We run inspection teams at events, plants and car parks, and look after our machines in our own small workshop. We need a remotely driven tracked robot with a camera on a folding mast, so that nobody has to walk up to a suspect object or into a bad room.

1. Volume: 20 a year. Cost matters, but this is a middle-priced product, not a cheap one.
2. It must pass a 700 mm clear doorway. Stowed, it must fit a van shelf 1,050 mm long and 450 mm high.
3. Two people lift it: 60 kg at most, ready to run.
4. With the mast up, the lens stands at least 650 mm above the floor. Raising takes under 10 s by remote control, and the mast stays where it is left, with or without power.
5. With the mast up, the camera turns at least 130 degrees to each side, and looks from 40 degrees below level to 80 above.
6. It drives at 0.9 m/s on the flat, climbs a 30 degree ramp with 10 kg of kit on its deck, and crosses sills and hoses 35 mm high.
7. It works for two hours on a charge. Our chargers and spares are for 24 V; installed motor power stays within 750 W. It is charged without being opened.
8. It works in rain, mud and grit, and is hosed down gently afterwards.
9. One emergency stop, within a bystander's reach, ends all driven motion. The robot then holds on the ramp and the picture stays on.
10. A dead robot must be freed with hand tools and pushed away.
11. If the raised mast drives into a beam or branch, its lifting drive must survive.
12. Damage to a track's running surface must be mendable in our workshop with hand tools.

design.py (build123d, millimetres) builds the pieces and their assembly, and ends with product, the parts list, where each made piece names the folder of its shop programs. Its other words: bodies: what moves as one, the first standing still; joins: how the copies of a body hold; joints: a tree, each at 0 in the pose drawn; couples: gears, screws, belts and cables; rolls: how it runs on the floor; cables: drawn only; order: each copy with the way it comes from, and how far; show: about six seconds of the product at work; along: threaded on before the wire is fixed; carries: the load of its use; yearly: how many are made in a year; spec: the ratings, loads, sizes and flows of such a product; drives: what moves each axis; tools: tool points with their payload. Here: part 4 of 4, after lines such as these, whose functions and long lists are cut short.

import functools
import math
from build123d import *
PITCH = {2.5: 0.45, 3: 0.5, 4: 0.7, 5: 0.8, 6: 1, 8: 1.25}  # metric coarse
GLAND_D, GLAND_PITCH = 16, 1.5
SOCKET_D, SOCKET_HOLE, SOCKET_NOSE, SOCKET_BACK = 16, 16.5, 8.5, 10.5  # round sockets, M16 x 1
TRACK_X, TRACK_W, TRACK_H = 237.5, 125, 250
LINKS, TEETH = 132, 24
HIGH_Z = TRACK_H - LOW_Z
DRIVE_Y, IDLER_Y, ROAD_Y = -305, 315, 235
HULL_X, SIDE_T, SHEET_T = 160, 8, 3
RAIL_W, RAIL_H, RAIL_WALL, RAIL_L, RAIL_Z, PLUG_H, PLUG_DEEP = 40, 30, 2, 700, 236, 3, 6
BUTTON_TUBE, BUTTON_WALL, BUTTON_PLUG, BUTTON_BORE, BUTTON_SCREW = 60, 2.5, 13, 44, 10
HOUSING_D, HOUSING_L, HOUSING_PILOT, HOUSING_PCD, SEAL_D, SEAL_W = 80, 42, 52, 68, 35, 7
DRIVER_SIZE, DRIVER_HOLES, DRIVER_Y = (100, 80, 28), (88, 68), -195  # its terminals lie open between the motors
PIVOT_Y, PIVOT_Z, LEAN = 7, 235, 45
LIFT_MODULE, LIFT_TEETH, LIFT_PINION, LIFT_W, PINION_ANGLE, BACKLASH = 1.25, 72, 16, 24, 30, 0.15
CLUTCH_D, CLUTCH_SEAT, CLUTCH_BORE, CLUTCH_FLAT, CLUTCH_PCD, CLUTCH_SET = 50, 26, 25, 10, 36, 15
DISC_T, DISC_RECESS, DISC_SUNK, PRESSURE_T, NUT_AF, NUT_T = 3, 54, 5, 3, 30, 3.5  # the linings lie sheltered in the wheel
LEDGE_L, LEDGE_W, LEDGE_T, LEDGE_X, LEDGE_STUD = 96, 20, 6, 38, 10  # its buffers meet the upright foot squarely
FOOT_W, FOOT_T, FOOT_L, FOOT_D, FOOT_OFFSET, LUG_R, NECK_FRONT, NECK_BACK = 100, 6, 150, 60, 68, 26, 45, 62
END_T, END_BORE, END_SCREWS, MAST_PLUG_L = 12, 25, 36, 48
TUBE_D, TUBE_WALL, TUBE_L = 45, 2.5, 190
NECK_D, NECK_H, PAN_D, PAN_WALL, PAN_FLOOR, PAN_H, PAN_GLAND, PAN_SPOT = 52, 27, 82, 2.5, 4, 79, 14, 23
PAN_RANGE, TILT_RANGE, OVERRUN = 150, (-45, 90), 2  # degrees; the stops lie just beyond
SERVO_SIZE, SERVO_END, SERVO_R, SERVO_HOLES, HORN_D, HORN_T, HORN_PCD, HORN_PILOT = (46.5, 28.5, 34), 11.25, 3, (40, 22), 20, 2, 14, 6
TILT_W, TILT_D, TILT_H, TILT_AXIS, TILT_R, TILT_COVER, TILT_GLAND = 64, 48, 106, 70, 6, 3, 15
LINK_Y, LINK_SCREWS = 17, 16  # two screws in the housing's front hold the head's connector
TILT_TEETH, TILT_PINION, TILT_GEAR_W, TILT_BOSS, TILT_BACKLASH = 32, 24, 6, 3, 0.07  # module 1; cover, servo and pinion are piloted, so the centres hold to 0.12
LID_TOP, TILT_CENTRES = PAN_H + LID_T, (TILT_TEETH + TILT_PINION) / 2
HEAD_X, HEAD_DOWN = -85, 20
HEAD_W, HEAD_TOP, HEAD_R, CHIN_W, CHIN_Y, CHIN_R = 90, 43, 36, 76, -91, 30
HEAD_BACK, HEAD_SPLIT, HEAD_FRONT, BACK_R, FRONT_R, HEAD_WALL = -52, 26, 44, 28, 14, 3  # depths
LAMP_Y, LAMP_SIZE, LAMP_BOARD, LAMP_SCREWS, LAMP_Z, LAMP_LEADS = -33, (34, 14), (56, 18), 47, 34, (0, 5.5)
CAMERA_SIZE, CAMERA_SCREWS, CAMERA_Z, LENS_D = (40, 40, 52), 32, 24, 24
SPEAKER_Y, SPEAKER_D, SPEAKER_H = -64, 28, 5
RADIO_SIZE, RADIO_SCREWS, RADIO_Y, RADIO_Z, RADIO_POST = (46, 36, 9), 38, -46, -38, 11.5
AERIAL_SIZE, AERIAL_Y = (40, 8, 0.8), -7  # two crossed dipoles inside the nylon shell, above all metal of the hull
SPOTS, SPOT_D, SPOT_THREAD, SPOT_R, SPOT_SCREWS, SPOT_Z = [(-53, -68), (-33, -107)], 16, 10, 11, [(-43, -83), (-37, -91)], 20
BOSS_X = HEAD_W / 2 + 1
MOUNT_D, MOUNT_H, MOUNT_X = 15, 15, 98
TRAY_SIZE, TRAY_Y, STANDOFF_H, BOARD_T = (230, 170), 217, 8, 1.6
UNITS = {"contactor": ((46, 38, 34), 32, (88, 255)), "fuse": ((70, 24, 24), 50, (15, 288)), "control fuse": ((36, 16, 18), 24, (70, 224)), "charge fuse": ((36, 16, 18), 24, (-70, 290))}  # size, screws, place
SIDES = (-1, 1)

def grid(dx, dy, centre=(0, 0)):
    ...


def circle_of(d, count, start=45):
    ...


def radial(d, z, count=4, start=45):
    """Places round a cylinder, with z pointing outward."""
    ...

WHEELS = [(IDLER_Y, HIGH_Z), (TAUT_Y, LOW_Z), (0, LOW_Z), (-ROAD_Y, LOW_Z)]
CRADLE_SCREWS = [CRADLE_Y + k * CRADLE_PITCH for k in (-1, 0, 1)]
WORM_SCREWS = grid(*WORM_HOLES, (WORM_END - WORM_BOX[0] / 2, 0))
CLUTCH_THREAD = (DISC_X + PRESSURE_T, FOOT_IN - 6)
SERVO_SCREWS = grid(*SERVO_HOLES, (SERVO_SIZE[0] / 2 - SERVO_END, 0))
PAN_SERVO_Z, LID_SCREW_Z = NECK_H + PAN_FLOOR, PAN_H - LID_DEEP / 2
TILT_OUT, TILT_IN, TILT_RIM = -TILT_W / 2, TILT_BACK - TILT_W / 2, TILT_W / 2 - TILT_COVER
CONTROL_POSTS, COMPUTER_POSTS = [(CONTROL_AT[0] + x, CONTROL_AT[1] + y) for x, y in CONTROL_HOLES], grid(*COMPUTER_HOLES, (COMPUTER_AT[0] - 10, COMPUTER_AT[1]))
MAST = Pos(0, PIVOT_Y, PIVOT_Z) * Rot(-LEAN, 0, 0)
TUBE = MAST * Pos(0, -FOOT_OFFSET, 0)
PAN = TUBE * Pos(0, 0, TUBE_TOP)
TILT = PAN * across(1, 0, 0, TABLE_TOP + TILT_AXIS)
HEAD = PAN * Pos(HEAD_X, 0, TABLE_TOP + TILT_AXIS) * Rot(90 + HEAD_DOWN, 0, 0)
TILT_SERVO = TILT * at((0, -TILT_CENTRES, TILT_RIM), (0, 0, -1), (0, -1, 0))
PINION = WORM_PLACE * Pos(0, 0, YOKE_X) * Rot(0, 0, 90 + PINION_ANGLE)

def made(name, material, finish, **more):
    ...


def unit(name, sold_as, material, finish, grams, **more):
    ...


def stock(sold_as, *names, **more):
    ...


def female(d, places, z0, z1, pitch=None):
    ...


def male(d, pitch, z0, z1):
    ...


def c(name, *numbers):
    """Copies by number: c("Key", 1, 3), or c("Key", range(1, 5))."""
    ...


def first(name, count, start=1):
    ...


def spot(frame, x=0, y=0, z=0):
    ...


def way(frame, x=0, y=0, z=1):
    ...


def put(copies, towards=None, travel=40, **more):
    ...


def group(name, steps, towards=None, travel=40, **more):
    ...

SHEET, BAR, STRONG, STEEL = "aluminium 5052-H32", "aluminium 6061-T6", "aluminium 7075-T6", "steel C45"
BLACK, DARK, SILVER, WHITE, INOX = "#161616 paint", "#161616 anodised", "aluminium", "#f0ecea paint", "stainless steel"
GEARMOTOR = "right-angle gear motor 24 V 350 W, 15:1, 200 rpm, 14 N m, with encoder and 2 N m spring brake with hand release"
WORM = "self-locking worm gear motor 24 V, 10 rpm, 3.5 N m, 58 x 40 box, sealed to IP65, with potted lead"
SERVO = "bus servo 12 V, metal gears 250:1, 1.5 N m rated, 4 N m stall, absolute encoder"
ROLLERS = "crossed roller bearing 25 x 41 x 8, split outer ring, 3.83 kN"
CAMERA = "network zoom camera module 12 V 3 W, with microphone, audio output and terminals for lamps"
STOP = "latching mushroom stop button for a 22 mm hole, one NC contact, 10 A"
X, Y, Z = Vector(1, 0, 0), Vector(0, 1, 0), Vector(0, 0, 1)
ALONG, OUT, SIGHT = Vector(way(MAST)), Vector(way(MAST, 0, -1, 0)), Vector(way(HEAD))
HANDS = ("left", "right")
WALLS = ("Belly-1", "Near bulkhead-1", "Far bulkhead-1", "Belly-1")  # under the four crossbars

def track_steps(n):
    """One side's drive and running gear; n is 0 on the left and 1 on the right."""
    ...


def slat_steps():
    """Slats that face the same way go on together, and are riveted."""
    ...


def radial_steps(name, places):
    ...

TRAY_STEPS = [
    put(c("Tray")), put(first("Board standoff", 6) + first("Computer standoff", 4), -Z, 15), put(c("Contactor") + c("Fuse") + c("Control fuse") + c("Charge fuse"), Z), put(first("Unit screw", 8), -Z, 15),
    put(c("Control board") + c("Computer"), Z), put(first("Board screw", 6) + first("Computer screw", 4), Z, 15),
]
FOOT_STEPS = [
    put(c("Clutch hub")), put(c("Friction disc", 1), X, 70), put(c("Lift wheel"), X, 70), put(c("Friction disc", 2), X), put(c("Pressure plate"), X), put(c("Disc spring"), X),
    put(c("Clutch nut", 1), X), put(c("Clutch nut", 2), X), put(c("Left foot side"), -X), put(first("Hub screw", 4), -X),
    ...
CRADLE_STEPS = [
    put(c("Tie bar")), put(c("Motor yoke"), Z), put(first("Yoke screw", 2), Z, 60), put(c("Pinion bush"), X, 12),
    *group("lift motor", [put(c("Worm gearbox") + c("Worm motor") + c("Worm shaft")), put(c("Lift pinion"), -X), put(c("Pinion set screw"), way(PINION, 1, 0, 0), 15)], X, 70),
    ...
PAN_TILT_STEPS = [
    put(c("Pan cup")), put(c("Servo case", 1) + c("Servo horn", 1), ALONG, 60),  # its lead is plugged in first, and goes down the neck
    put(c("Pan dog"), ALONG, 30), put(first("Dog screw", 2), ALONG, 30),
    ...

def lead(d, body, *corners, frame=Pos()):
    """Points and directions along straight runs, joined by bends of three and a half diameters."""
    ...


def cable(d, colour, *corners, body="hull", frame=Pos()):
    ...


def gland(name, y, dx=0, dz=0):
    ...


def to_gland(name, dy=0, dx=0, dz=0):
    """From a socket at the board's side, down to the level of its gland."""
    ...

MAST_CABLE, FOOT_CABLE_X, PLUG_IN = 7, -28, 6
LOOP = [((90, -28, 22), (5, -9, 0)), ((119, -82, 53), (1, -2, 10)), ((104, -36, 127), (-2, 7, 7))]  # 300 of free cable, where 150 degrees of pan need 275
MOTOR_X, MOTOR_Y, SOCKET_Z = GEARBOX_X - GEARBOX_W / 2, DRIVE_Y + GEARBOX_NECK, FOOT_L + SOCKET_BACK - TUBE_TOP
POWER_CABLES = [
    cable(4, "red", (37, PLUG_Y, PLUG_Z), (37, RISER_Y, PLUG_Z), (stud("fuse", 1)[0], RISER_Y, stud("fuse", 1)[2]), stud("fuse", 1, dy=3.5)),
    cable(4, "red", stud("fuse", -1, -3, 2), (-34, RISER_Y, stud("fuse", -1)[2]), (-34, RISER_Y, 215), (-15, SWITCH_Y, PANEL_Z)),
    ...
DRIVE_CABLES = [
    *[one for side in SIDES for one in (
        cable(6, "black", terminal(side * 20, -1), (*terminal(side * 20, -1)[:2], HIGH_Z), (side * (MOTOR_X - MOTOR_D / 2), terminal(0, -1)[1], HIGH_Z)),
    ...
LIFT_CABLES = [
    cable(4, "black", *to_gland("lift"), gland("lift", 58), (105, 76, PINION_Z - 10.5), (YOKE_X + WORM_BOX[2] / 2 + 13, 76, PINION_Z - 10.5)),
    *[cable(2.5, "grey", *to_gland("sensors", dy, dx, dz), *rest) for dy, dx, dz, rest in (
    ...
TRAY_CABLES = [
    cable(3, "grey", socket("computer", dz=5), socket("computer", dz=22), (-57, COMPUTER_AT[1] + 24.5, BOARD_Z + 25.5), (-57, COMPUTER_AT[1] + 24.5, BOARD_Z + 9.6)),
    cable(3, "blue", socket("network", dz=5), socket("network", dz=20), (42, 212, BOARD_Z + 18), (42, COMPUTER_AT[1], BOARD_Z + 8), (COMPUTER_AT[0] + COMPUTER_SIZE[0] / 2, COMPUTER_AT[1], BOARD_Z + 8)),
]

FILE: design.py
MAST_CABLES = [
    {"d": MAST_CABLE, "finish": "black rubber", "through": [
        *lead(MAST_CABLE, "hull", *to_gland("mast"), gland("mast", 40), (-75, -10, 112), (FOOT_CABLE_X, -62, 112), (FOOT_CABLE_X, -64, 160)),
        *lead(MAST_CABLE, "mast", (FOOT_CABLE_X, 0, 0), (FOOT_CABLE_X, 0, 35), (0, 0, FOOT_L - MAST_PLUG_L - 15), (0, 0, FOOT_L - MAST_PLUG_L), frame=TUBE)]},
    {"d": MAST_CABLE, "finish": "black rubber", "through": [
        *lead(MAST_CABLE, "mast", (0, -2, SOCKET_Z), (0, -2, -120), (-9.5, 0, -50), (-9.5, 0, PAN_GLAND), (PAN_SPOT + 26, 0, PAN_GLAND), frame=PAN),
        *[["turret", spot(PAN, *place), list(Vector(way(PAN, *heading)).normalized())] for place, heading in LOOP],
        *lead(MAST_CABLE, "turret", (0, TILT_GLAND, TILT_W / 2 + 26), (0, TILT_GLAND, 12), frame=TILT)]},
    cable(2.5, "grey", (0, 4.8, SOCKET_Z), (0, 4.8, -120), (0, 7, 10), (0, 0, NECK_H - 4), (0, 0, PAN_SERVO_Z), body="mast", frame=PAN),  # pan servo
    cable(2, "grey", (4, TILT_GLAND - 4, 9), (4, SERVO_END - TILT_CENTRES, 9), body="turret", frame=TILT),  # tilt servo
    {"d": 3, "finish": "grey rubber", "through": [  # the head's cores twist in the spindle
        *lead(3, "turret", (0, TILT_GLAND - 4, 7), (0, 0, 7), (0, 0, TILT_IN), frame=TILT),
        *lead(3, "head", (BOSS_X, 0, 0), (27, 0, 0), (27, -26, 0), (10, RADIO_Y - 6, -8), (10, RADIO_Y - 6, RADIO_Z + RADIO_SIZE[2]), frame=HEAD)]},
    *[cable(d, colour, (x, -36, RADIO_Z + RADIO_SIZE[2]), (x, -36, -17), (x, -CAMERA_SIZE[1] / 2, -17), body="head", frame=HEAD) for d, colour, x in ((3, "blue", 5), (1.5, "red", 8), (1.5, "black", 10))],  # camera: network and 12 V
    *[cable(1.2, "black", *corners, body="head", frame=HEAD) for corners in (  # aerials
        [(0, RADIO_Y + 16, -33), (0, AERIAL_Y, -33), (0, AERIAL_Y, HEAD_BACK + HEAD_WALL + AERIAL_SIZE[2])],
        [(-15, -36, -33), (-30, -36, -33), (-30, AERIAL_Y, 0), (HEAD_WALL + AERIAL_SIZE[2] - HEAD_W / 2, AERIAL_Y, 0)])],
    *[cable(2, colour, *corners, body="head", frame=HEAD) for colour, corners in (
        *[(colour, [(x, -20, 0), (x, LAMP_Y + LAMP_LEADS[1], 0), (x, LAMP_Y + LAMP_LEADS[1], LAMP_Z - BOARD_T)]) for colour, x in (("red", 2.1), ("black", -2.1))],
        *[("grey", [(x, -20, -8), (x, SPEAKER_Y, -8), (x, SPEAKER_Y, HEAD_FRONT - HEAD_WALL - SPEAKER_H)]) for x in (-1.5, 1.5)],
        *[("black", [(-6 + k, -20, -10), (-6 + k, SPOTS[0][1] + 13 + k, -10), (-HEAD_W / 2 - 8, SPOTS[0][1] + 13 + k, -10), (*SPOTS[k > 0], -6), (*SPOTS[k > 0], SPOT_Z + SHEET_T - 14)]) for k in (-1, 1)])],
]

product = {
    "name": "Tracked camera robot",
    "yearly": 20,
    "pieces": {
        **made("Side plate", SHEET, BLACK), **made("Belly", SHEET, BLACK), **made("Near bulkhead", SHEET, BLACK), **made("Far bulkhead", SHEET, BLACK),
        **made("Rail", "aluminium 6063-T6", "#6e6862 paint"), **made("Crossbar", BAR, DARK),
        **made("Near cover", SHEET, WHITE), **made("Far cover", SHEET, WHITE), **made("Near gasket", "foam", "black rubber"), **made("Far gasket", "foam", "black rubber"),
        **made("Slat", "rubber NR", "#35302e rubber"), **made("Wheel", "acetal (POM)", "black plastic"), **made("Axle", STEEL, "zinc steel"), **made("Tension block", BAR, SILVER),
        **made("Guide strip", "HDPE", "#8a9098 plastic"), **made("Guide spacer", BAR, SILVER), **made("Guide post", BAR, SILVER),
        **made("Drive housing", BAR, SILVER), **made("Drive shaft", STEEL, "blackened steel"), **made("Sprocket hub", BAR, DARK), **made("Sprocket", STEEL, "zinc steel"),
        **made("Battery strap", SHEET, SILVER), **made("Battery pad", "foam", "black rubber"), **made("Tray", SHEET, SILVER), **made("Control board", "FR4", "green"), **made("Lamp board", "FR4", "white"),
        **made("Left cradle", SHEET, SILVER), **made("Right cradle", SHEET, SILVER), **made("Tie bar", BAR, DARK), **made("Motor yoke", SHEET, DARK), **made("Bearing cup", BAR, DARK),
        **made("Lift pinion", "stainless steel 303", INOX), **made("Lift wheel", STRONG, "#8c8884 anodised"), **made("Clutch hub", STRONG, DARK, threads=male(CLUTCH_BORE, 1.5, *CLUTCH_THREAD)),
        **made("Pressure plate", "stainless steel 304", INOX), **made("Pivot", "stainless steel 303", INOX), **made("Pivot sleeve", BAR, DARK),
        **made("Left foot side", BAR, SILVER), **made("Right foot side", BAR, SILVER), **made("Foot skin", SHEET, SILVER), **made("End block", BAR, SILVER),
        **made("Mast flange", BAR, DARK), **made("Mast tube", BAR, DARK), **made("Pan cup", BAR, SILVER), **made("Pan lid", BAR, SILVER), **made("Pan spindle", BAR, SILVER),
        **made("Tilt housing", BAR, SILVER), **made("Tilt cover", BAR, SILVER), **made("Tilt spindle", BAR, DARK), **made("Tilt wheel", "brass C360", "brass"), **made("Tilt pinion", STEEL, "blackened steel"),
        **made("Head shell", "PA12", "black plastic"), **made("Head face", "PA12", "black plastic"), **made("Bezel", BAR, DARK),

        **made("Lens window", "acrylic", "clear"), **made("Lamp window", "acrylic", "#c8c6c0 plastic"), **made("Spot plate", SHEET, SILVER),
        **made("Cleat", BAR, SILVER), **made("Tension collar", STEEL, "zinc steel"), **made("Frame shim", SHEET, SILVER), **made("Buffer ledge", BAR, BLACK),
        **made("Carry bar", BAR, BLACK), **made("Stop foot", SHEET, BLACK), **made("Stop post", BAR, BLACK), **made("Stop cap", BAR, "#f2c200 paint"),
        **made("Clamp ring", BAR, SILVER), **made("Pan dog", "brass C360", "brass"),

        **unit("Chain", f"roller chain 08B-1 with bent tabs, matched pair, {LINKS} pitches", "steel", "grey steel", 2550),
        **unit("Rivet", "blind rivet 4 x 8, dome, aluminium, grip 3 to 5", "aluminium AlMg3.5", SILVER, 0.7, set=True),
        **unit("Drive gearbox", GEARMOTOR, "aluminium", "grey paint", 1200, threads=female(6, circle_of(HOUSING_PCD, 4), 0, -14)), **unit("Drive output", GEARMOTOR, "steel", "steel", 230),
        **unit("Drive motor", GEARMOTOR, "steel", BLACK, 1900), **unit("Drive brake", GEARMOTOR, "steel", "zinc steel", 600), **unit("Drive encoder", GEARMOTOR, "PA6", "black plastic", 50),
        **unit("Shaft seal", "rotary shaft seal 20 x 35 x 7, type AS, nbr", "rubber", "black rubber", 10), **unit("Key", "round-ended key 6 x 6 x 32 to DIN 6885", STEEL, "bright steel", 8.7),
        **unit("Motor driver", "two-channel motor driver 24 V, 2 x 30 A, 60 A peak, with brake outputs, encoder inputs and serial port", "aluminium", "#27457a paint", 280, threads=female(4, grid(*DRIVER_HOLES), 0, 8)),
        **unit("Worm gearbox", WORM, "zinc alloy", BLACK, 230, threads=female(4, WORM_SCREWS, 0, -6)), **unit("Worm motor", WORM, "nickel steel", BLACK, 160), **unit("Worm shaft", WORM, "steel", "steel", 19),
        **unit("Pinion bush", "flanged sintered bush 8 x 12 x 8", "sintered bronze", "bronze", 5),
        **unit("Friction disc", "moulded brake lining ring 50 x 26.6 x 3, for oil and water, friction 0.3 dry and 0.2 wet", "bakelite", "#4a4038 plastic", 8),
        **unit("Disc spring", "disc spring DIN 2093 C, 50 x 25.4 x 1.25, free height 2.85, drawn as set to 1550 N", "spring steel 51CrV4", "zinc steel", 14),
        **unit("Pan bearing outer", ROLLERS, "bearing steel", "ground steel", 29), **unit("Pan bearing inner", ROLLERS, "bearing steel", "ground steel", 21),
        **unit("Pan seal", "springless lip seal 30 x 37 x 4, nbr, greased", "rubber", "black rubber", 3), **unit("Tilt seal", "springless lip seal 19 x 27 x 4, nbr, greased", "rubber", "black rubber", 2),
        **unit("Clutch nut", "hex lock nut M25x1.5, 30 across flats, 3.5 high", "brass", "nickel", 9.5, threads=female(CLUTCH_BORE, [(0, 0)], 0, NUT_T, 1.5)),
        **unit("Angle sensor", "absolute magnetic angle sensor 5 V, 12 bit, sealed", "PBT", "black plastic", 25),
        **unit("Magnet", "disc magnet 6 x 3, N35, magnetised across its diameter", "NdFeB", "nickel", 0.6),
        **unit("Limit switch", "inductive proximity switch M8 x 1, 24 V, 3 mm on all metals", "brass", "nickel", 18, threads=male(8, 1, 0, 52)),
        **unit("Servo case", SERVO, "aluminium", "black plastic", 76, threads=female(2.5, SERVO_SCREWS, 0, 6)),
        **unit("Servo horn", SERVO, "aluminium", SILVER, 6, threads=female(3, circle_of(HORN_PCD, 4), SERVO_SIZE[2] + HORN_T, SERVO_SIZE[2] + HORN_T - 5.5)),
        **unit("Camera", CAMERA, "aluminium", "black plastic", 120), **unit("Camera lens", CAMERA, "glass", "#2a2f52 glass", 10),
        **unit("Speaker", "loudspeaker 28 mm, film cone, 8 ohm, 0.5 W", "zinc steel", "black", 6),
        **unit("Spot lamp", "LED spot lamp 12 V 1 W, sealed, M10 x 1 stud", "aluminium", SILVER, 9, threads=male(SPOT_THREAD, 1, 0, -14)),
        **unit("Battery", "lithium iron phosphate battery 25.6 V 20 Ah, 60 A, with protection board and thermistor", "ABS", "#1f4f9a plastic", 4600),
        **unit("Computer", "single-board computer 5 V 7 W, 85 x 56", "FR4", "green", 55),
        **unit("Radio", "video and command radio module 12 V 3 W, two network ports, two aerial sockets", "FR4", "green", 22),
        **unit("Contactor", "contactor 24 V coil 2 W, 80 A, with terminal covers", "PBT", "black plastic", 150, threads=female(4, [(w * UNITS["contactor"][1] / 2, 0) for w in SIDES], 0, 8)),
        **unit("Fuse", "slow fuse 40 A 32 V in covered holder", "PA6", "black plastic", 45, threads=female(4, [(w * UNITS["fuse"][1] / 2, 0) for w in SIDES], 0, 8)),
        **unit("Control fuse", "blade fuse 7.5 A 32 V in covered holder", "PA6", "black plastic", 12, threads=female(4, [(w * UNITS["control fuse"][1] / 2, 0) for w in SIDES], 0, 8)),
        **unit("Charge fuse", "blade fuse 5 A 32 V in covered holder", "PA6", "black plastic", 12, threads=female(4, [(w * UNITS["charge fuse"][1] / 2, 0) for w in SIDES], 0, 8)),
        **unit("Aerial", "self-adhesive dipole aerial 2.4 GHz, 40 x 8, with lead", "FR4", "black plastic", 1),
        **unit("Breather", "breather vent with membrane, M8 x 1, stem 40 long", "PA6", "black plastic", 4, threads=male(8, 1, 0, -RAIL_W)),
        **unit("Stop button", STOP, "pa6", "red plastic", 28, threads=male(22, 1.5, 0, -13)), **unit("Stop contacts", STOP, "pa6", "grey plastic", 17),
        **unit("Main switch", "battery isolator switch 32 V 100 A, 22 mm neck", "pa6", "red plastic", 90, threads=male(22, 1.5, -SHEET_T, 9)),
        **unit("Panel nut", "hex lock nut M22x1.5, 27 across flats", "brass", "nickel", 8, threads=female(22, [(0, 0)], 0, 4, 1.5)),
        **unit("Charge socket", "round charging socket, two female contacts, 7 A, IP67, M16 x 1", "zinc alloy, nickel plated", "nickel", 12, threads=male(SOCKET_D, 1, -SHEET_T, SOCKET_NOSE)),
        **unit("Charge cap", "sealing cap for a round socket, M16 x 1", "PA6", "black plastic", 2, threads=female(SOCKET_D, [(0, 0)], 3, SOCKET_NOSE, 1)),
        **unit("Socket nut", "hex lock nut M16x1, 18 across flats", "brass", "nickel", 1.4, threads=female(SOCKET_D, [(0, 0)], 0, 2, 1)),
        **unit("Mast socket", "round keyed socket, twelve poles, 3 A, IP67, M16 x 1", "zinc alloy, nickel plated", "nickel", 12, threads=male(SOCKET_D, 1, -SHEET_T, SOCKET_NOSE)),
        **unit("Mast plug", "round keyed cable plug, twelve poles, 3 A, IP67, M16 x 1", "PA6", "black plastic", 20, threads=female(SOCKET_D, [(0, 0)], 3, SOCKET_NOSE, 1)),
        **unit("Head connector", "latching plug and socket, twelve poles, 3 A, with M3 mounting foot", "PA6", "black plastic", 6, threads=female(3, circle_of(LINK_SCREWS, 2, 0), 0, -5.5)),
        **unit("Gland nut", "hex lock nut M16x1.5, 19 across flats", "brass", "nickel", 2, threads=female(GLAND_D, [(0, 0)], 0, 2.8, GLAND_PITCH)),
        **unit("Rubber mount", "rubber buffer mount 15 x 15 M4, two tapped holes", "rubber, 55 shore a", "black rubber", 7, threads=female(4, [(0, 0)], 0, 5) + female(4, [(0, 0)], MOUNT_H, MOUNT_H - 5)),
        **unit("Battery buffer", "rubber buffer 15 x 20 M4, one tapped hole", "rubber, 55 shore a", "black rubber", 7, threads=female(4, [(0, 0)], 0, 6)),
        **unit("Mast buffer", "rubber buffer 15 x 15 M4, one stud 10 mm", "rubber, 55 shore a", "black rubber", 6, threads=male(4, PITCH[4], 0, -LEDGE_STUD)),
        **unit("Rail plug", "tube end plug for tube 40 x 30 x 2, short", "polyethylene", "black plastic", 5),
        **unit("End washer", "heavy washer DIN 6340 M8, 23 x 4", "steel", "zinc steel", 11), **unit("Guide washer", "wide washer M6, 18 x 1.6", "steel", "zinc steel", 2.8),
        **unit("Crush sleeve", "knurled compression limiter for M5, hole 8, 28 long", "aluminium", SILVER, 2),
        **unit("Cover spacer", "aluminium round spacer M4 x 2, plain, outside 8", "aluminium", SILVER, 0.2),
        **unit("Sealing washer 4", "bonded seal M4, 4.5 x 7 x 1, nitrile", "zinc steel", "zinc steel", 0.15), **unit("Sealing washer 5", "bonded seal M5, 5.7 x 9 x 1, nitrile", "zinc steel", "zinc steel", 0.25),
        **unit("Sealing washer 6", "bonded seal M6, 6.7 x 11 x 1, nitrile, 400 bar", "zinc steel", "zinc steel", 0.35),
        **unit("Frame bead", "one-part polyurethane sealant, non-sag, from a 300 ml cartridge", "polyurethane", "black rubber", 5.5),
        **unit("Circlip 14", "shaft circlip DIN 471 14 x 1, groove 13.4 x 1.1", "spring steel", "blackened spring steel", 0.6, flexible=True),
        **unit("Circlip 15", "shaft circlip DIN 471 15 x 1, groove 14.3 x 1.1", "spring steel", "blackened spring steel", 0.7, flexible=True),
        **unit("Circlip 25", "shaft circlip DIN 471 25 x 1.2, groove 23.9 x 1.3", "spring steel", "blackened spring steel", 1.9, flexible=True),

        **{f"{size} {part}": {"bought": f"BEARING {size}"} for size in (6202, 6204, 6803) for part in ("inner", "outer")},
        **stock("ORING 28x2", "Window seal"), **stock("ISO2338 4x10", "Stop pin"), **stock("ISO4017 M6x90", "Jack screw", finish=INOX), **stock("ISO4032 M6", "Jack nut", finish=INOX),
        **stock("GLAND M16", "Gland", finish="black plastic"), **stock("FOOT 10x3", "Rubber stop"), **stock("INSERT M3x4", "Head insert"),
        **stock("CLINCH M5", "Strap nut"), **stock("STUD M4x6", "Strap stud"), **stock("STANDOFF M3x8", "Board standoff"), **stock("STANDOFF M2.5x8", "Computer standoff"),
        **stock("ISO7040 M5", "Cradle nut"), **stock("ISO4035 M10x1", "Spot nut"), **stock("ISO4035 M8x1", "Limit nut", "Breather nut"), **stock("ISO4026 M4x5", "Pinion set screw"), **stock("ISO4026 M5x16", "Hub set screw"),
        **stock("ISO4762 M2.5x6", "Computer screw"), **stock("ISO4762 M2.5x8", "Servo screw"), **stock("ISO4762 M3x6", "Board screw"), **stock("ISO4762 M3x8", "Boss screw"),
        **stock("ISO4762 M4x8", "Worm screw"), **stock("ISO4762 M4x16", "Cup screw"), **stock("ISO4762 M4x20", "Sensor screw"), **stock("ISO4762 M5x16", "Tie screw", "Hub screw", "Flange screw"),
        **stock("ISO4762 M6x30", "Block screw"), **stock("ISO4762 M6x40", "Post screw"), **stock("ISO4762 M6x60", "Housing screw"), **stock("ISO4762 M8x20", "End screw"), **stock("ISO4762 M8x30", "Collar screw"),
        **stock("ISO7380 M3x6", "Neck screw"), **stock("ISO7380 M3x8", "Lid screw", "Dog screw", "Connector screw"), **stock("ISO7380 M3x16", "Clamp screw"), **stock("ISO7380 M3x10", "Tilt cover screw", "Pinion screw"), **stock("ISO7380 M4x6", "Tray screw"), **stock("ISO7380 M4x8", "Unit screw", "Buffer screw", "Tube screw", "Stop cap screw"),
        **stock("ISO7380 M4x10", "Cover screw", "Driver screw", "Skin screw", finish=INOX), **stock("ISO7380 M4x12", "Table screw"), **stock("ISO7380 M4x16", "Stop foot screw", finish=INOX), **stock("ISO7380 M5x10", "Strap screw", finish=INOX), **stock("ISO7380 M5x45", "Cradle screw", finish=INOX), **stock("ISO7380 M5x12", "Yoke screw"),
        **stock("ISO7380 M5x16", "End block screw", finish=INOX), **stock("ISO7380 M6x16", "Sprocket screw"), **stock("ISO7380 M6x20", "Guide screw"), **stock("ISO7380 M6x60", "Frame bolt"),
        **stock("TAPPING 2.9x9.5", "Head screw"), **stock("TAPPING 2.9x16", "Face screw", finish="blackened steel"),
    },
    "bodies": {
        "hull": c("Belly"),
        **{f"{HANDS[n]} drive": c("Drive shaft", n + 1) + c("Drive output", n + 1) + c("Sprocket hub", n + 1) + first("Key", 2, 2 * n + 1) + first("6204 inner", 2, 2 * n + 1) + first("Sprocket", 2, 2 * n + 1)
           + first("Sprocket screw", 12, 12 * n + 1) + c("End washer", 7 + n) + c("End screw", 7 + n) for n in range(2)},
        **{f"wheel {w}": c("Wheel", w) + c("6202 outer", 2 * w - 1, 2 * w) for w in range(1, 9)},
        "lift pinion": c("Lift pinion") + c("Worm shaft") + c("Pinion set screw"),
        # The lift wheel and its friction discs have no key: they turn with the mast until a blow makes the clutch slip
        "mast": [copy for step in FOOT_STEPS for inner in step.get("steps", [step]) for copy in inner["put"] if copy[0] != "@"] + c("6202 inner", 17, 18) + c("Circlip 15", 9, 10) + c("Mast flange") + first("Flange screw", 4) + c("Mast tube") + first("Tube screw", 4) + first("Neck screw", 4)
        + c("Pan cup") + c("Pan lid") + first("Lid screw", 4) + c("Servo case", 1) + first("Servo screw", 4) + c("Gland", 8)
        + c("Pan bearing outer") + c("Clamp ring") + first("Clamp screw", 8) + c("Pan seal") + c("Mast socket") + c("Socket nut", 2) + c("Mast plug"),
        "turret": c("Pan spindle") + c("Servo horn", 1) + c("Pan dog") + first("Dog screw", 2) + c("Pan bearing inner") + c("Circlip 25") + c("Stop pin", 1) + c("Tilt housing") + first("Table screw", 4) + c("Tilt cover") + first("Tilt cover screw", 4)
        + c("6803 outer", 1, 2) + c("Servo case", 2) + first("Servo screw", 4, 5) + c("Gland", 9) + c("Gland nut", 8) + c("Tilt seal") + c("Head connector") + first("Connector screw", 2),
        "tilt pinion": c("Tilt pinion") + c("Servo horn", 2) + first("Pinion screw", 4),
        "head": [f"{name}-1" for name in ("Head shell", "Head face", "Tilt spindle", "Tilt wheel", "Circlip 14", "Bezel", "Lens window", "Window seal", "Lamp window", "Camera", "Camera lens", "Lamp board", "Speaker", "Spot plate", "Radio")]
        + c("6803 inner", 1, 2) + first("Head insert", 4) + first("Boss screw", 4) + first("Face screw", 4) + first("Spot lamp", 2) + first("Spot nut", 2) + first("Head screw", 12) + first("Aerial", 2) + c("Stop pin", 2),
    },
    "joins": [  # all screws in metal are set in thread locker; stop cap, pan lid, clamp ring, tilt cover and head face are bedded in sealant
        *[[plate, f"{wall}-1", "weld"] for plate in c("Side plate", 1, 2) for wall in ("Belly", "Near bulkhead", "Far bulkhead")],  # TIG fillets, watertight; tie rods with distance tubes through the axle holes hold the plates parallel meanwhile
        ["Near bulkhead-1", "Belly-1", "weld"], ["Far bulkhead-1", "Belly-1", "weld"], ["Buffer ledge-1", "Near bulkhead-1", "weld"],
        *[[bar, plate, "weld"] for bar in c("Carry bar", 1, 2) for plate in c("Side plate", 1, 2)],
        ["Stop post-1", "Stop foot-1", "weld"], ["Stop foot-1", "Near cover-1", "glue"],  # the foot is bedded in sealant round the lead's hole
        *[[f"Frame shim-{k}", f"{name}-{k}", "glue"] for k in (1, 2) for name in ("Rail", "Side plate")],  # the bolts hold the frame; it is only bedded in sealant
        *[[f"Crossbar-{k}", wall, "glue"] for k, wall in enumerate(WALLS, 1)],
        *[[rail, wall, "glue"] for rail in c("Rail", 1, 2) for wall in WALLS[:3]],  # bedded in polyurethane sealant on every wall's edge, like the crossbars
        *[[bar, rail, "glue"] for bar in first("Crossbar", 4) for rail in c("Rail", 1, 2)],  # the same sealant on the bars' ends, all round the bolts, and on the breathers' threads shuts the rails' hollows off from the bays
        *[[f"Frame bead-{k}", copy, "glue"] for k, wall in enumerate(WALLS, 1) for copy in (wall, f"Crossbar-{k}", *c("Rail", 1, 2), *c("Side plate", 1, 2))],  # on primed faces, in one unbroken run
        *[[copy, f"Side plate-{k}", "glue"] for k in (1, 2) for copy in (f"Drive housing-{k}", f"Axle-{4 * k - 3}")],  # screwed, on flange sealant, since their holes open into the bays
        *[[f"Slat-{k}", f"Cleat-{k}", "overmould"] for k in range(1, LINKS + 1)],
        *[[f"Rail plug-{k}", f"Rail-{(k + 1) // 2}", "press"] for k in range(1, 5)],  # they grip by ribs
        *[[f"Crush sleeve-{k}", f"Rail-{(k + 2) // 3}", "press"] for k in range(1, 7)],
        *[[f"Rivet-{k}", f"Chain-{1 + (k - 1) // LINKS}", "stake"] for k in range(1, 2 * LINKS + 1)],  # blind rivets, drawn up behind the tabs
        *[[f"6202 outer-{k}", f"Wheel-{(k + 1) // 2}", "press"] for k in range(1, 17)],
        *[[f"6202 outer-{16 + k}", f"Bearing cup-{k}", "press"] for k in (1, 2)],
        *[[f"6204 inner-{k}", f"Drive shaft-{(k + 1) // 2}", "press"] for k in range(1, 5)],
        *[[f"Shaft seal-{k}", f"Drive housing-{k}", "press"] for k in (1, 2)],
        *[[f"6803 outer-{k}", "Tilt housing-1", "press"] for k in (1, 2)],
        ["Pan seal-1", "Clamp ring-1", "press"], ["Tilt seal-1", "Tilt housing-1", "press"], ["Stop pin-1", "Pan spindle-1", "press"], ["Stop pin-2", "Tilt spindle-1", "press"],
        ["Pan bearing inner-1", "Pan spindle-1", "glue"],  # retaining compound, besides the circlip
        ["Pinion bush-1", "Motor yoke-1", "press"], ["Magnet-1", "Pivot-1", "glue"],
        ["Lift pinion-1", "Worm shaft-1", "glue"],  # retaining compound, besides the set screw on the flat
        *[[f"{name}-{k}", f"Battery strap-{(k + 1) // 2}", "press"] for name in ("Strap nut", "Strap stud") for k in range(1, 5)],
        *[[f"Battery pad-{k}", f"Battery strap-{(k + 3) // 4}", "glue"] for k in range(1, 9)],
        *[[f"{name} standoff-{k}", "Tray-1", "press"] for name, posts in (("Board", CONTROL_POSTS), ("Computer", COMPUTER_POSTS)) for k in range(1, len(posts) + 1)],
        *[[f"Head insert-{k}", "Head shell-1", "press"] for k in range(1, 5)],
        *[[f"{name}-{k}", base, "glue"] for name, base in (("Rubber stop", "Far cover-1"), ("Aerial", "Head shell-1")) for k in (1, 2)],
        ["Lamp window-1", "Head face-1", "glue"], ["Speaker-1", "Head face-1", "glue"],
    ],
    "joints": [
        *[{"name": f"{HANDS[n]} track", "type": "hinge", "on": "hull", "moves": f"{HANDS[n]} drive", "at": [SIDES[n] * HULL_X, DRIVE_Y, HIGH_Z], "axis": [1, 0, 0]} for n in range(2)],
        *[{"name": f"wheel {k + 1}", "type": "hinge", "on": "hull", "moves": f"wheel {k + 1}", "at": [SIDES[k // 4] * TRACK_X, *WHEELS[k % 4]], "axis": [1, 0, 0]} for k in range(8)],
        {"name": "lift", "type": "hinge", "on": "hull", "moves": "mast", "at": spot(MAST), "axis": [1, 0, 0], "range": [LEAN - 90, LEAN]},
        {"name": "lift pinion", "type": "hinge", "on": "hull", "moves": "lift pinion", "at": spot(PINION), "axis": [1, 0, 0]},
        {"name": "pan", "type": "hinge", "on": "mast", "moves": "turret", "at": spot(PAN, z=LID_TOP), "axis": list(ALONG), "range": [-PAN_RANGE, PAN_RANGE]},
        {"name": "tilt", "type": "hinge", "on": "turret", "moves": "head", "at": spot(TILT, z=TILT_IN), "axis": [-1, 0, 0], "range": [HEAD_DOWN + angle for angle in TILT_RANGE]},
        {"name": "tilt pinion", "type": "hinge", "on": "turret", "moves": "tilt pinion", "at": spot(TILT_SERVO, z=SERVO_SIZE[2]), "axis": [-1, 0, 0]},
    ],
    "couples": [
        *[{"follows": f"wheel {k + 1}", "drive": f"{HANDS[k // 4]} track", "between": [f"Sprocket-{2 * (k // 4) + 1 + k % 2}", f"Wheel-{k + 1}"], "belt": f"Chain-{k // 4 + 1}"} for k in range(8) if k % 4 != 2],  # the chain only passes the middle road wheels, which turn freely on it
        {"follows": "lift pinion", "drive": "lift", "ratio": -LIFT_TEETH / LIFT_PINION, "between": ["Lift pinion-1", "Lift wheel-1"]},
        {"follows": "tilt pinion", "drive": "tilt", "ratio": -TILT_TEETH / TILT_PINION, "between": ["Tilt pinion-1", "Tilt wheel-1"]},
    ],
    "rolls": {"along": [0, -1, 0], "wheels": [[f"wheel {w}", f"Wheel-{w}"] for w in (2, 6)], "driven_by": "wheel 2"},  # it rolls on six road wheels, which run on the chains and these on their slats, and steers by the two tracks' speeds
    "drives": [
        *[{"joint": f"{HANDS[n]} track", "by": [f"Drive gearbox-{n + 1}", f"Drive output-{n + 1}"], "rated": 14, "peak": 23, "speed": 1200, "brake": True} for n in range(2)],
        {"joint": "lift", "by": ["Worm gearbox-1", "Worm shaft-1"], "rated": 15, "peak": 18, "speed": 13, "brake": True},  # the clutch sets the peak; it has no brake: the worm locks itself
        {"joint": "pan", "by": ["Servo case-1", "Servo horn-1"], "rated": 1.5, "peak": 4, "speed": 60},
        {"joint": "tilt", "by": ["Servo case-2", "Servo horn-2"], "rated": 1.9, "peak": 5, "speed": 60},
    ],
    "tools": [{"on": "Camera-1", "at": spot(HEAD, z=HEAD_FRONT), "payload_kg": 0}],  # the mast carries only its head
    "carries": [{"on": ["Near cover-1", "Far cover-1"], "newtons": 100}],
    "cables": POWER_CABLES + DRIVE_CABLES + LIFT_CABLES + TRAY_CABLES + MAST_CABLES,
    "order": [
        put(c("Belly")), put(c("Near bulkhead") + c("Far bulkhead"), Z, 160), put(c("Side plate", 1), -X), put(first("Carry bar", 2), X), put(c("Side plate", 2), X), put(c("Buffer ledge"), Y, 20),
        put(c("Gland", 1, 2), Y), put(c("Gland nut", 1, 2), -Y, 15), put(first("Gland", 5, 3), -Y), put(first("Gland nut", 5, 3), Y, 15), put(c("Breather", 3), Y, 50), put(c("Breather nut"), -Y, 45),
        put(c("Motor driver"), Z, 180), put(first("Sealing washer 4", 4), -Z, 10), put(first("Driver screw", 4), -Z, 20),
        *track_steps(0), *track_steps(1),
        put(c("Main switch") + c("Charge socket"), -Y), put(c("Panel nut", 2) + c("Socket nut"), Y), put(c("Charge cap"), Y, 15),
        put(first("Battery buffer", 2), path=[[0, 10, 0], [0, 0, 120]]), put(c("Sealing washer 4", 5, 6), -Y, 10), put(first("Buffer screw", 2), path=[[0, -15, 0], [0, 0, 120]]), put(c("Battery"), Z, 180),
        *[step for k in (1, 2) for step in group(f"strap {k}", [put(c("Battery strap", k)), put(c("Strap nut", 2 * k - 1, 2 * k), Z, 10), put(c("Strap stud", 2 * k - 1, 2 * k), -Z, 10),
                                                                put(first("Battery pad", 4, 4 * k - 3), Y, 30)], Z, 180)],
        put(first("Sealing washer 5", 4), -Z, 10), put(first("Strap screw", 4), -Z, 20), put(first("Rubber mount", 4), Z, 70), *group("tray", TRAY_STEPS, Z, 60), put(first("Tray screw", 4), Z, 50),
        put(first("Frame bead", 4), in_place="poured"),  # gunned along the walls' edges, standing proud; the frame is pressed into it and bolted while it is wet
        *[step for n, hand in enumerate(HANDS) for step in group(f"{hand} rail", [put(c("Rail", n + 1)), put(first("Crush sleeve", 3, 3 * n + 1), -Z, 30)], Z)],
        put(first("Crossbar", 4), Z), put(first("Frame shim", 2), Z, 35), put(first("Sealing washer 6", 4, 13), -X, 10), put(first("Sealing washer 6", 4, 17), X, 10),
        put(first("Frame bolt", 4) + c("Breather", 1), -X, 70), put(first("Frame bolt", 4, 5) + c("Breather", 2), X, 70),
        put(c("Chain", 1, 2), in_place="wound"), *slat_steps(),  # each strand is laid round the slack wheels and closed with a connecting link
        put(c("Rail plug", 1, 3), -Y, 15), put(c("Rail plug", 2, 4), Y, 15), put(first("Mast buffer", 2), Z, 60),
        *group("cradle", CRADLE_STEPS, Z, 150), put(first("Cradle screw", 6), Z, 55),
        *[put(c("Cradle nut", 3 * n + k + 1), path=[[0, 0, -14], [0, 62 - y, 0], [-32 * side, 0, 0], [0, 0, 100]]) for n, side in enumerate(SIDES) for k, y in enumerate(CRADLE_SCREWS)],  # in through the cradle's window
        put(c("Near gasket") + c("Far gasket"), Z, 10), put(first("Cover spacer", 16), Z, 10), put(c("Near cover") + c("Far cover"), Z, 40), put(first("Cover screw", 14), Z, 15), put(first("Rubber stop", 2), Z, 10),
        *group("stop column", [put(c("Stop foot")), put(c("Stop post"), Z),
                               *group("stop top", [put(c("Stop cap")), put(c("Stop button"), Z), put(c("Panel nut", 1), -Z, 20), put(c("Stop contacts"), -Z, 20)], Z, 60),
                               *[put(c("Stop cap screw", k), way(place), 15) for k, place in enumerate(radial(BUTTON_TUBE, 0), 1)]], Z),
        put(first("Stop foot screw", 2), Z, 30),
        *group("mast flange", [put(c("Mast flange")), put(c("Mast socket"), ALONG, 45), put(c("Socket nut", 2), -ALONG, 15), put(c("Mast plug"), -ALONG, 15)], ALONG, 60), put(first("Flange screw", 4), ALONG),
        put(c("Mast tube"), ALONG), *radial_steps("Tube screw", radial(TUBE_D, 0, 4, 0)),
        *group("pan and tilt", PAN_TILT_STEPS, ALONG), *radial_steps("Neck screw", radial(TUBE_D, 0)),
    ],
    "show": [
        {"move": {"left track": 360, "right track": 360}, "seconds": 1.2},
        {"move": {"lift": LEAN}, "seconds": 1.3},
        {"light": True, "seconds": 0.3},
        {"move": {"pan": 120, "tilt": 40}, "seconds": 1.1},
        {"move": {"pan": -90, "tilt": 0}, "seconds": 1.4},
        {"move": {"lift": -40, "pan": 0, "tilt": 60, "left track": 0, "right track": 0}, "seconds": 1.7},
    ],
    "spec": {"size": [605, 800, None], "grams": 45000, "volts": 24, "watts": 750},
}
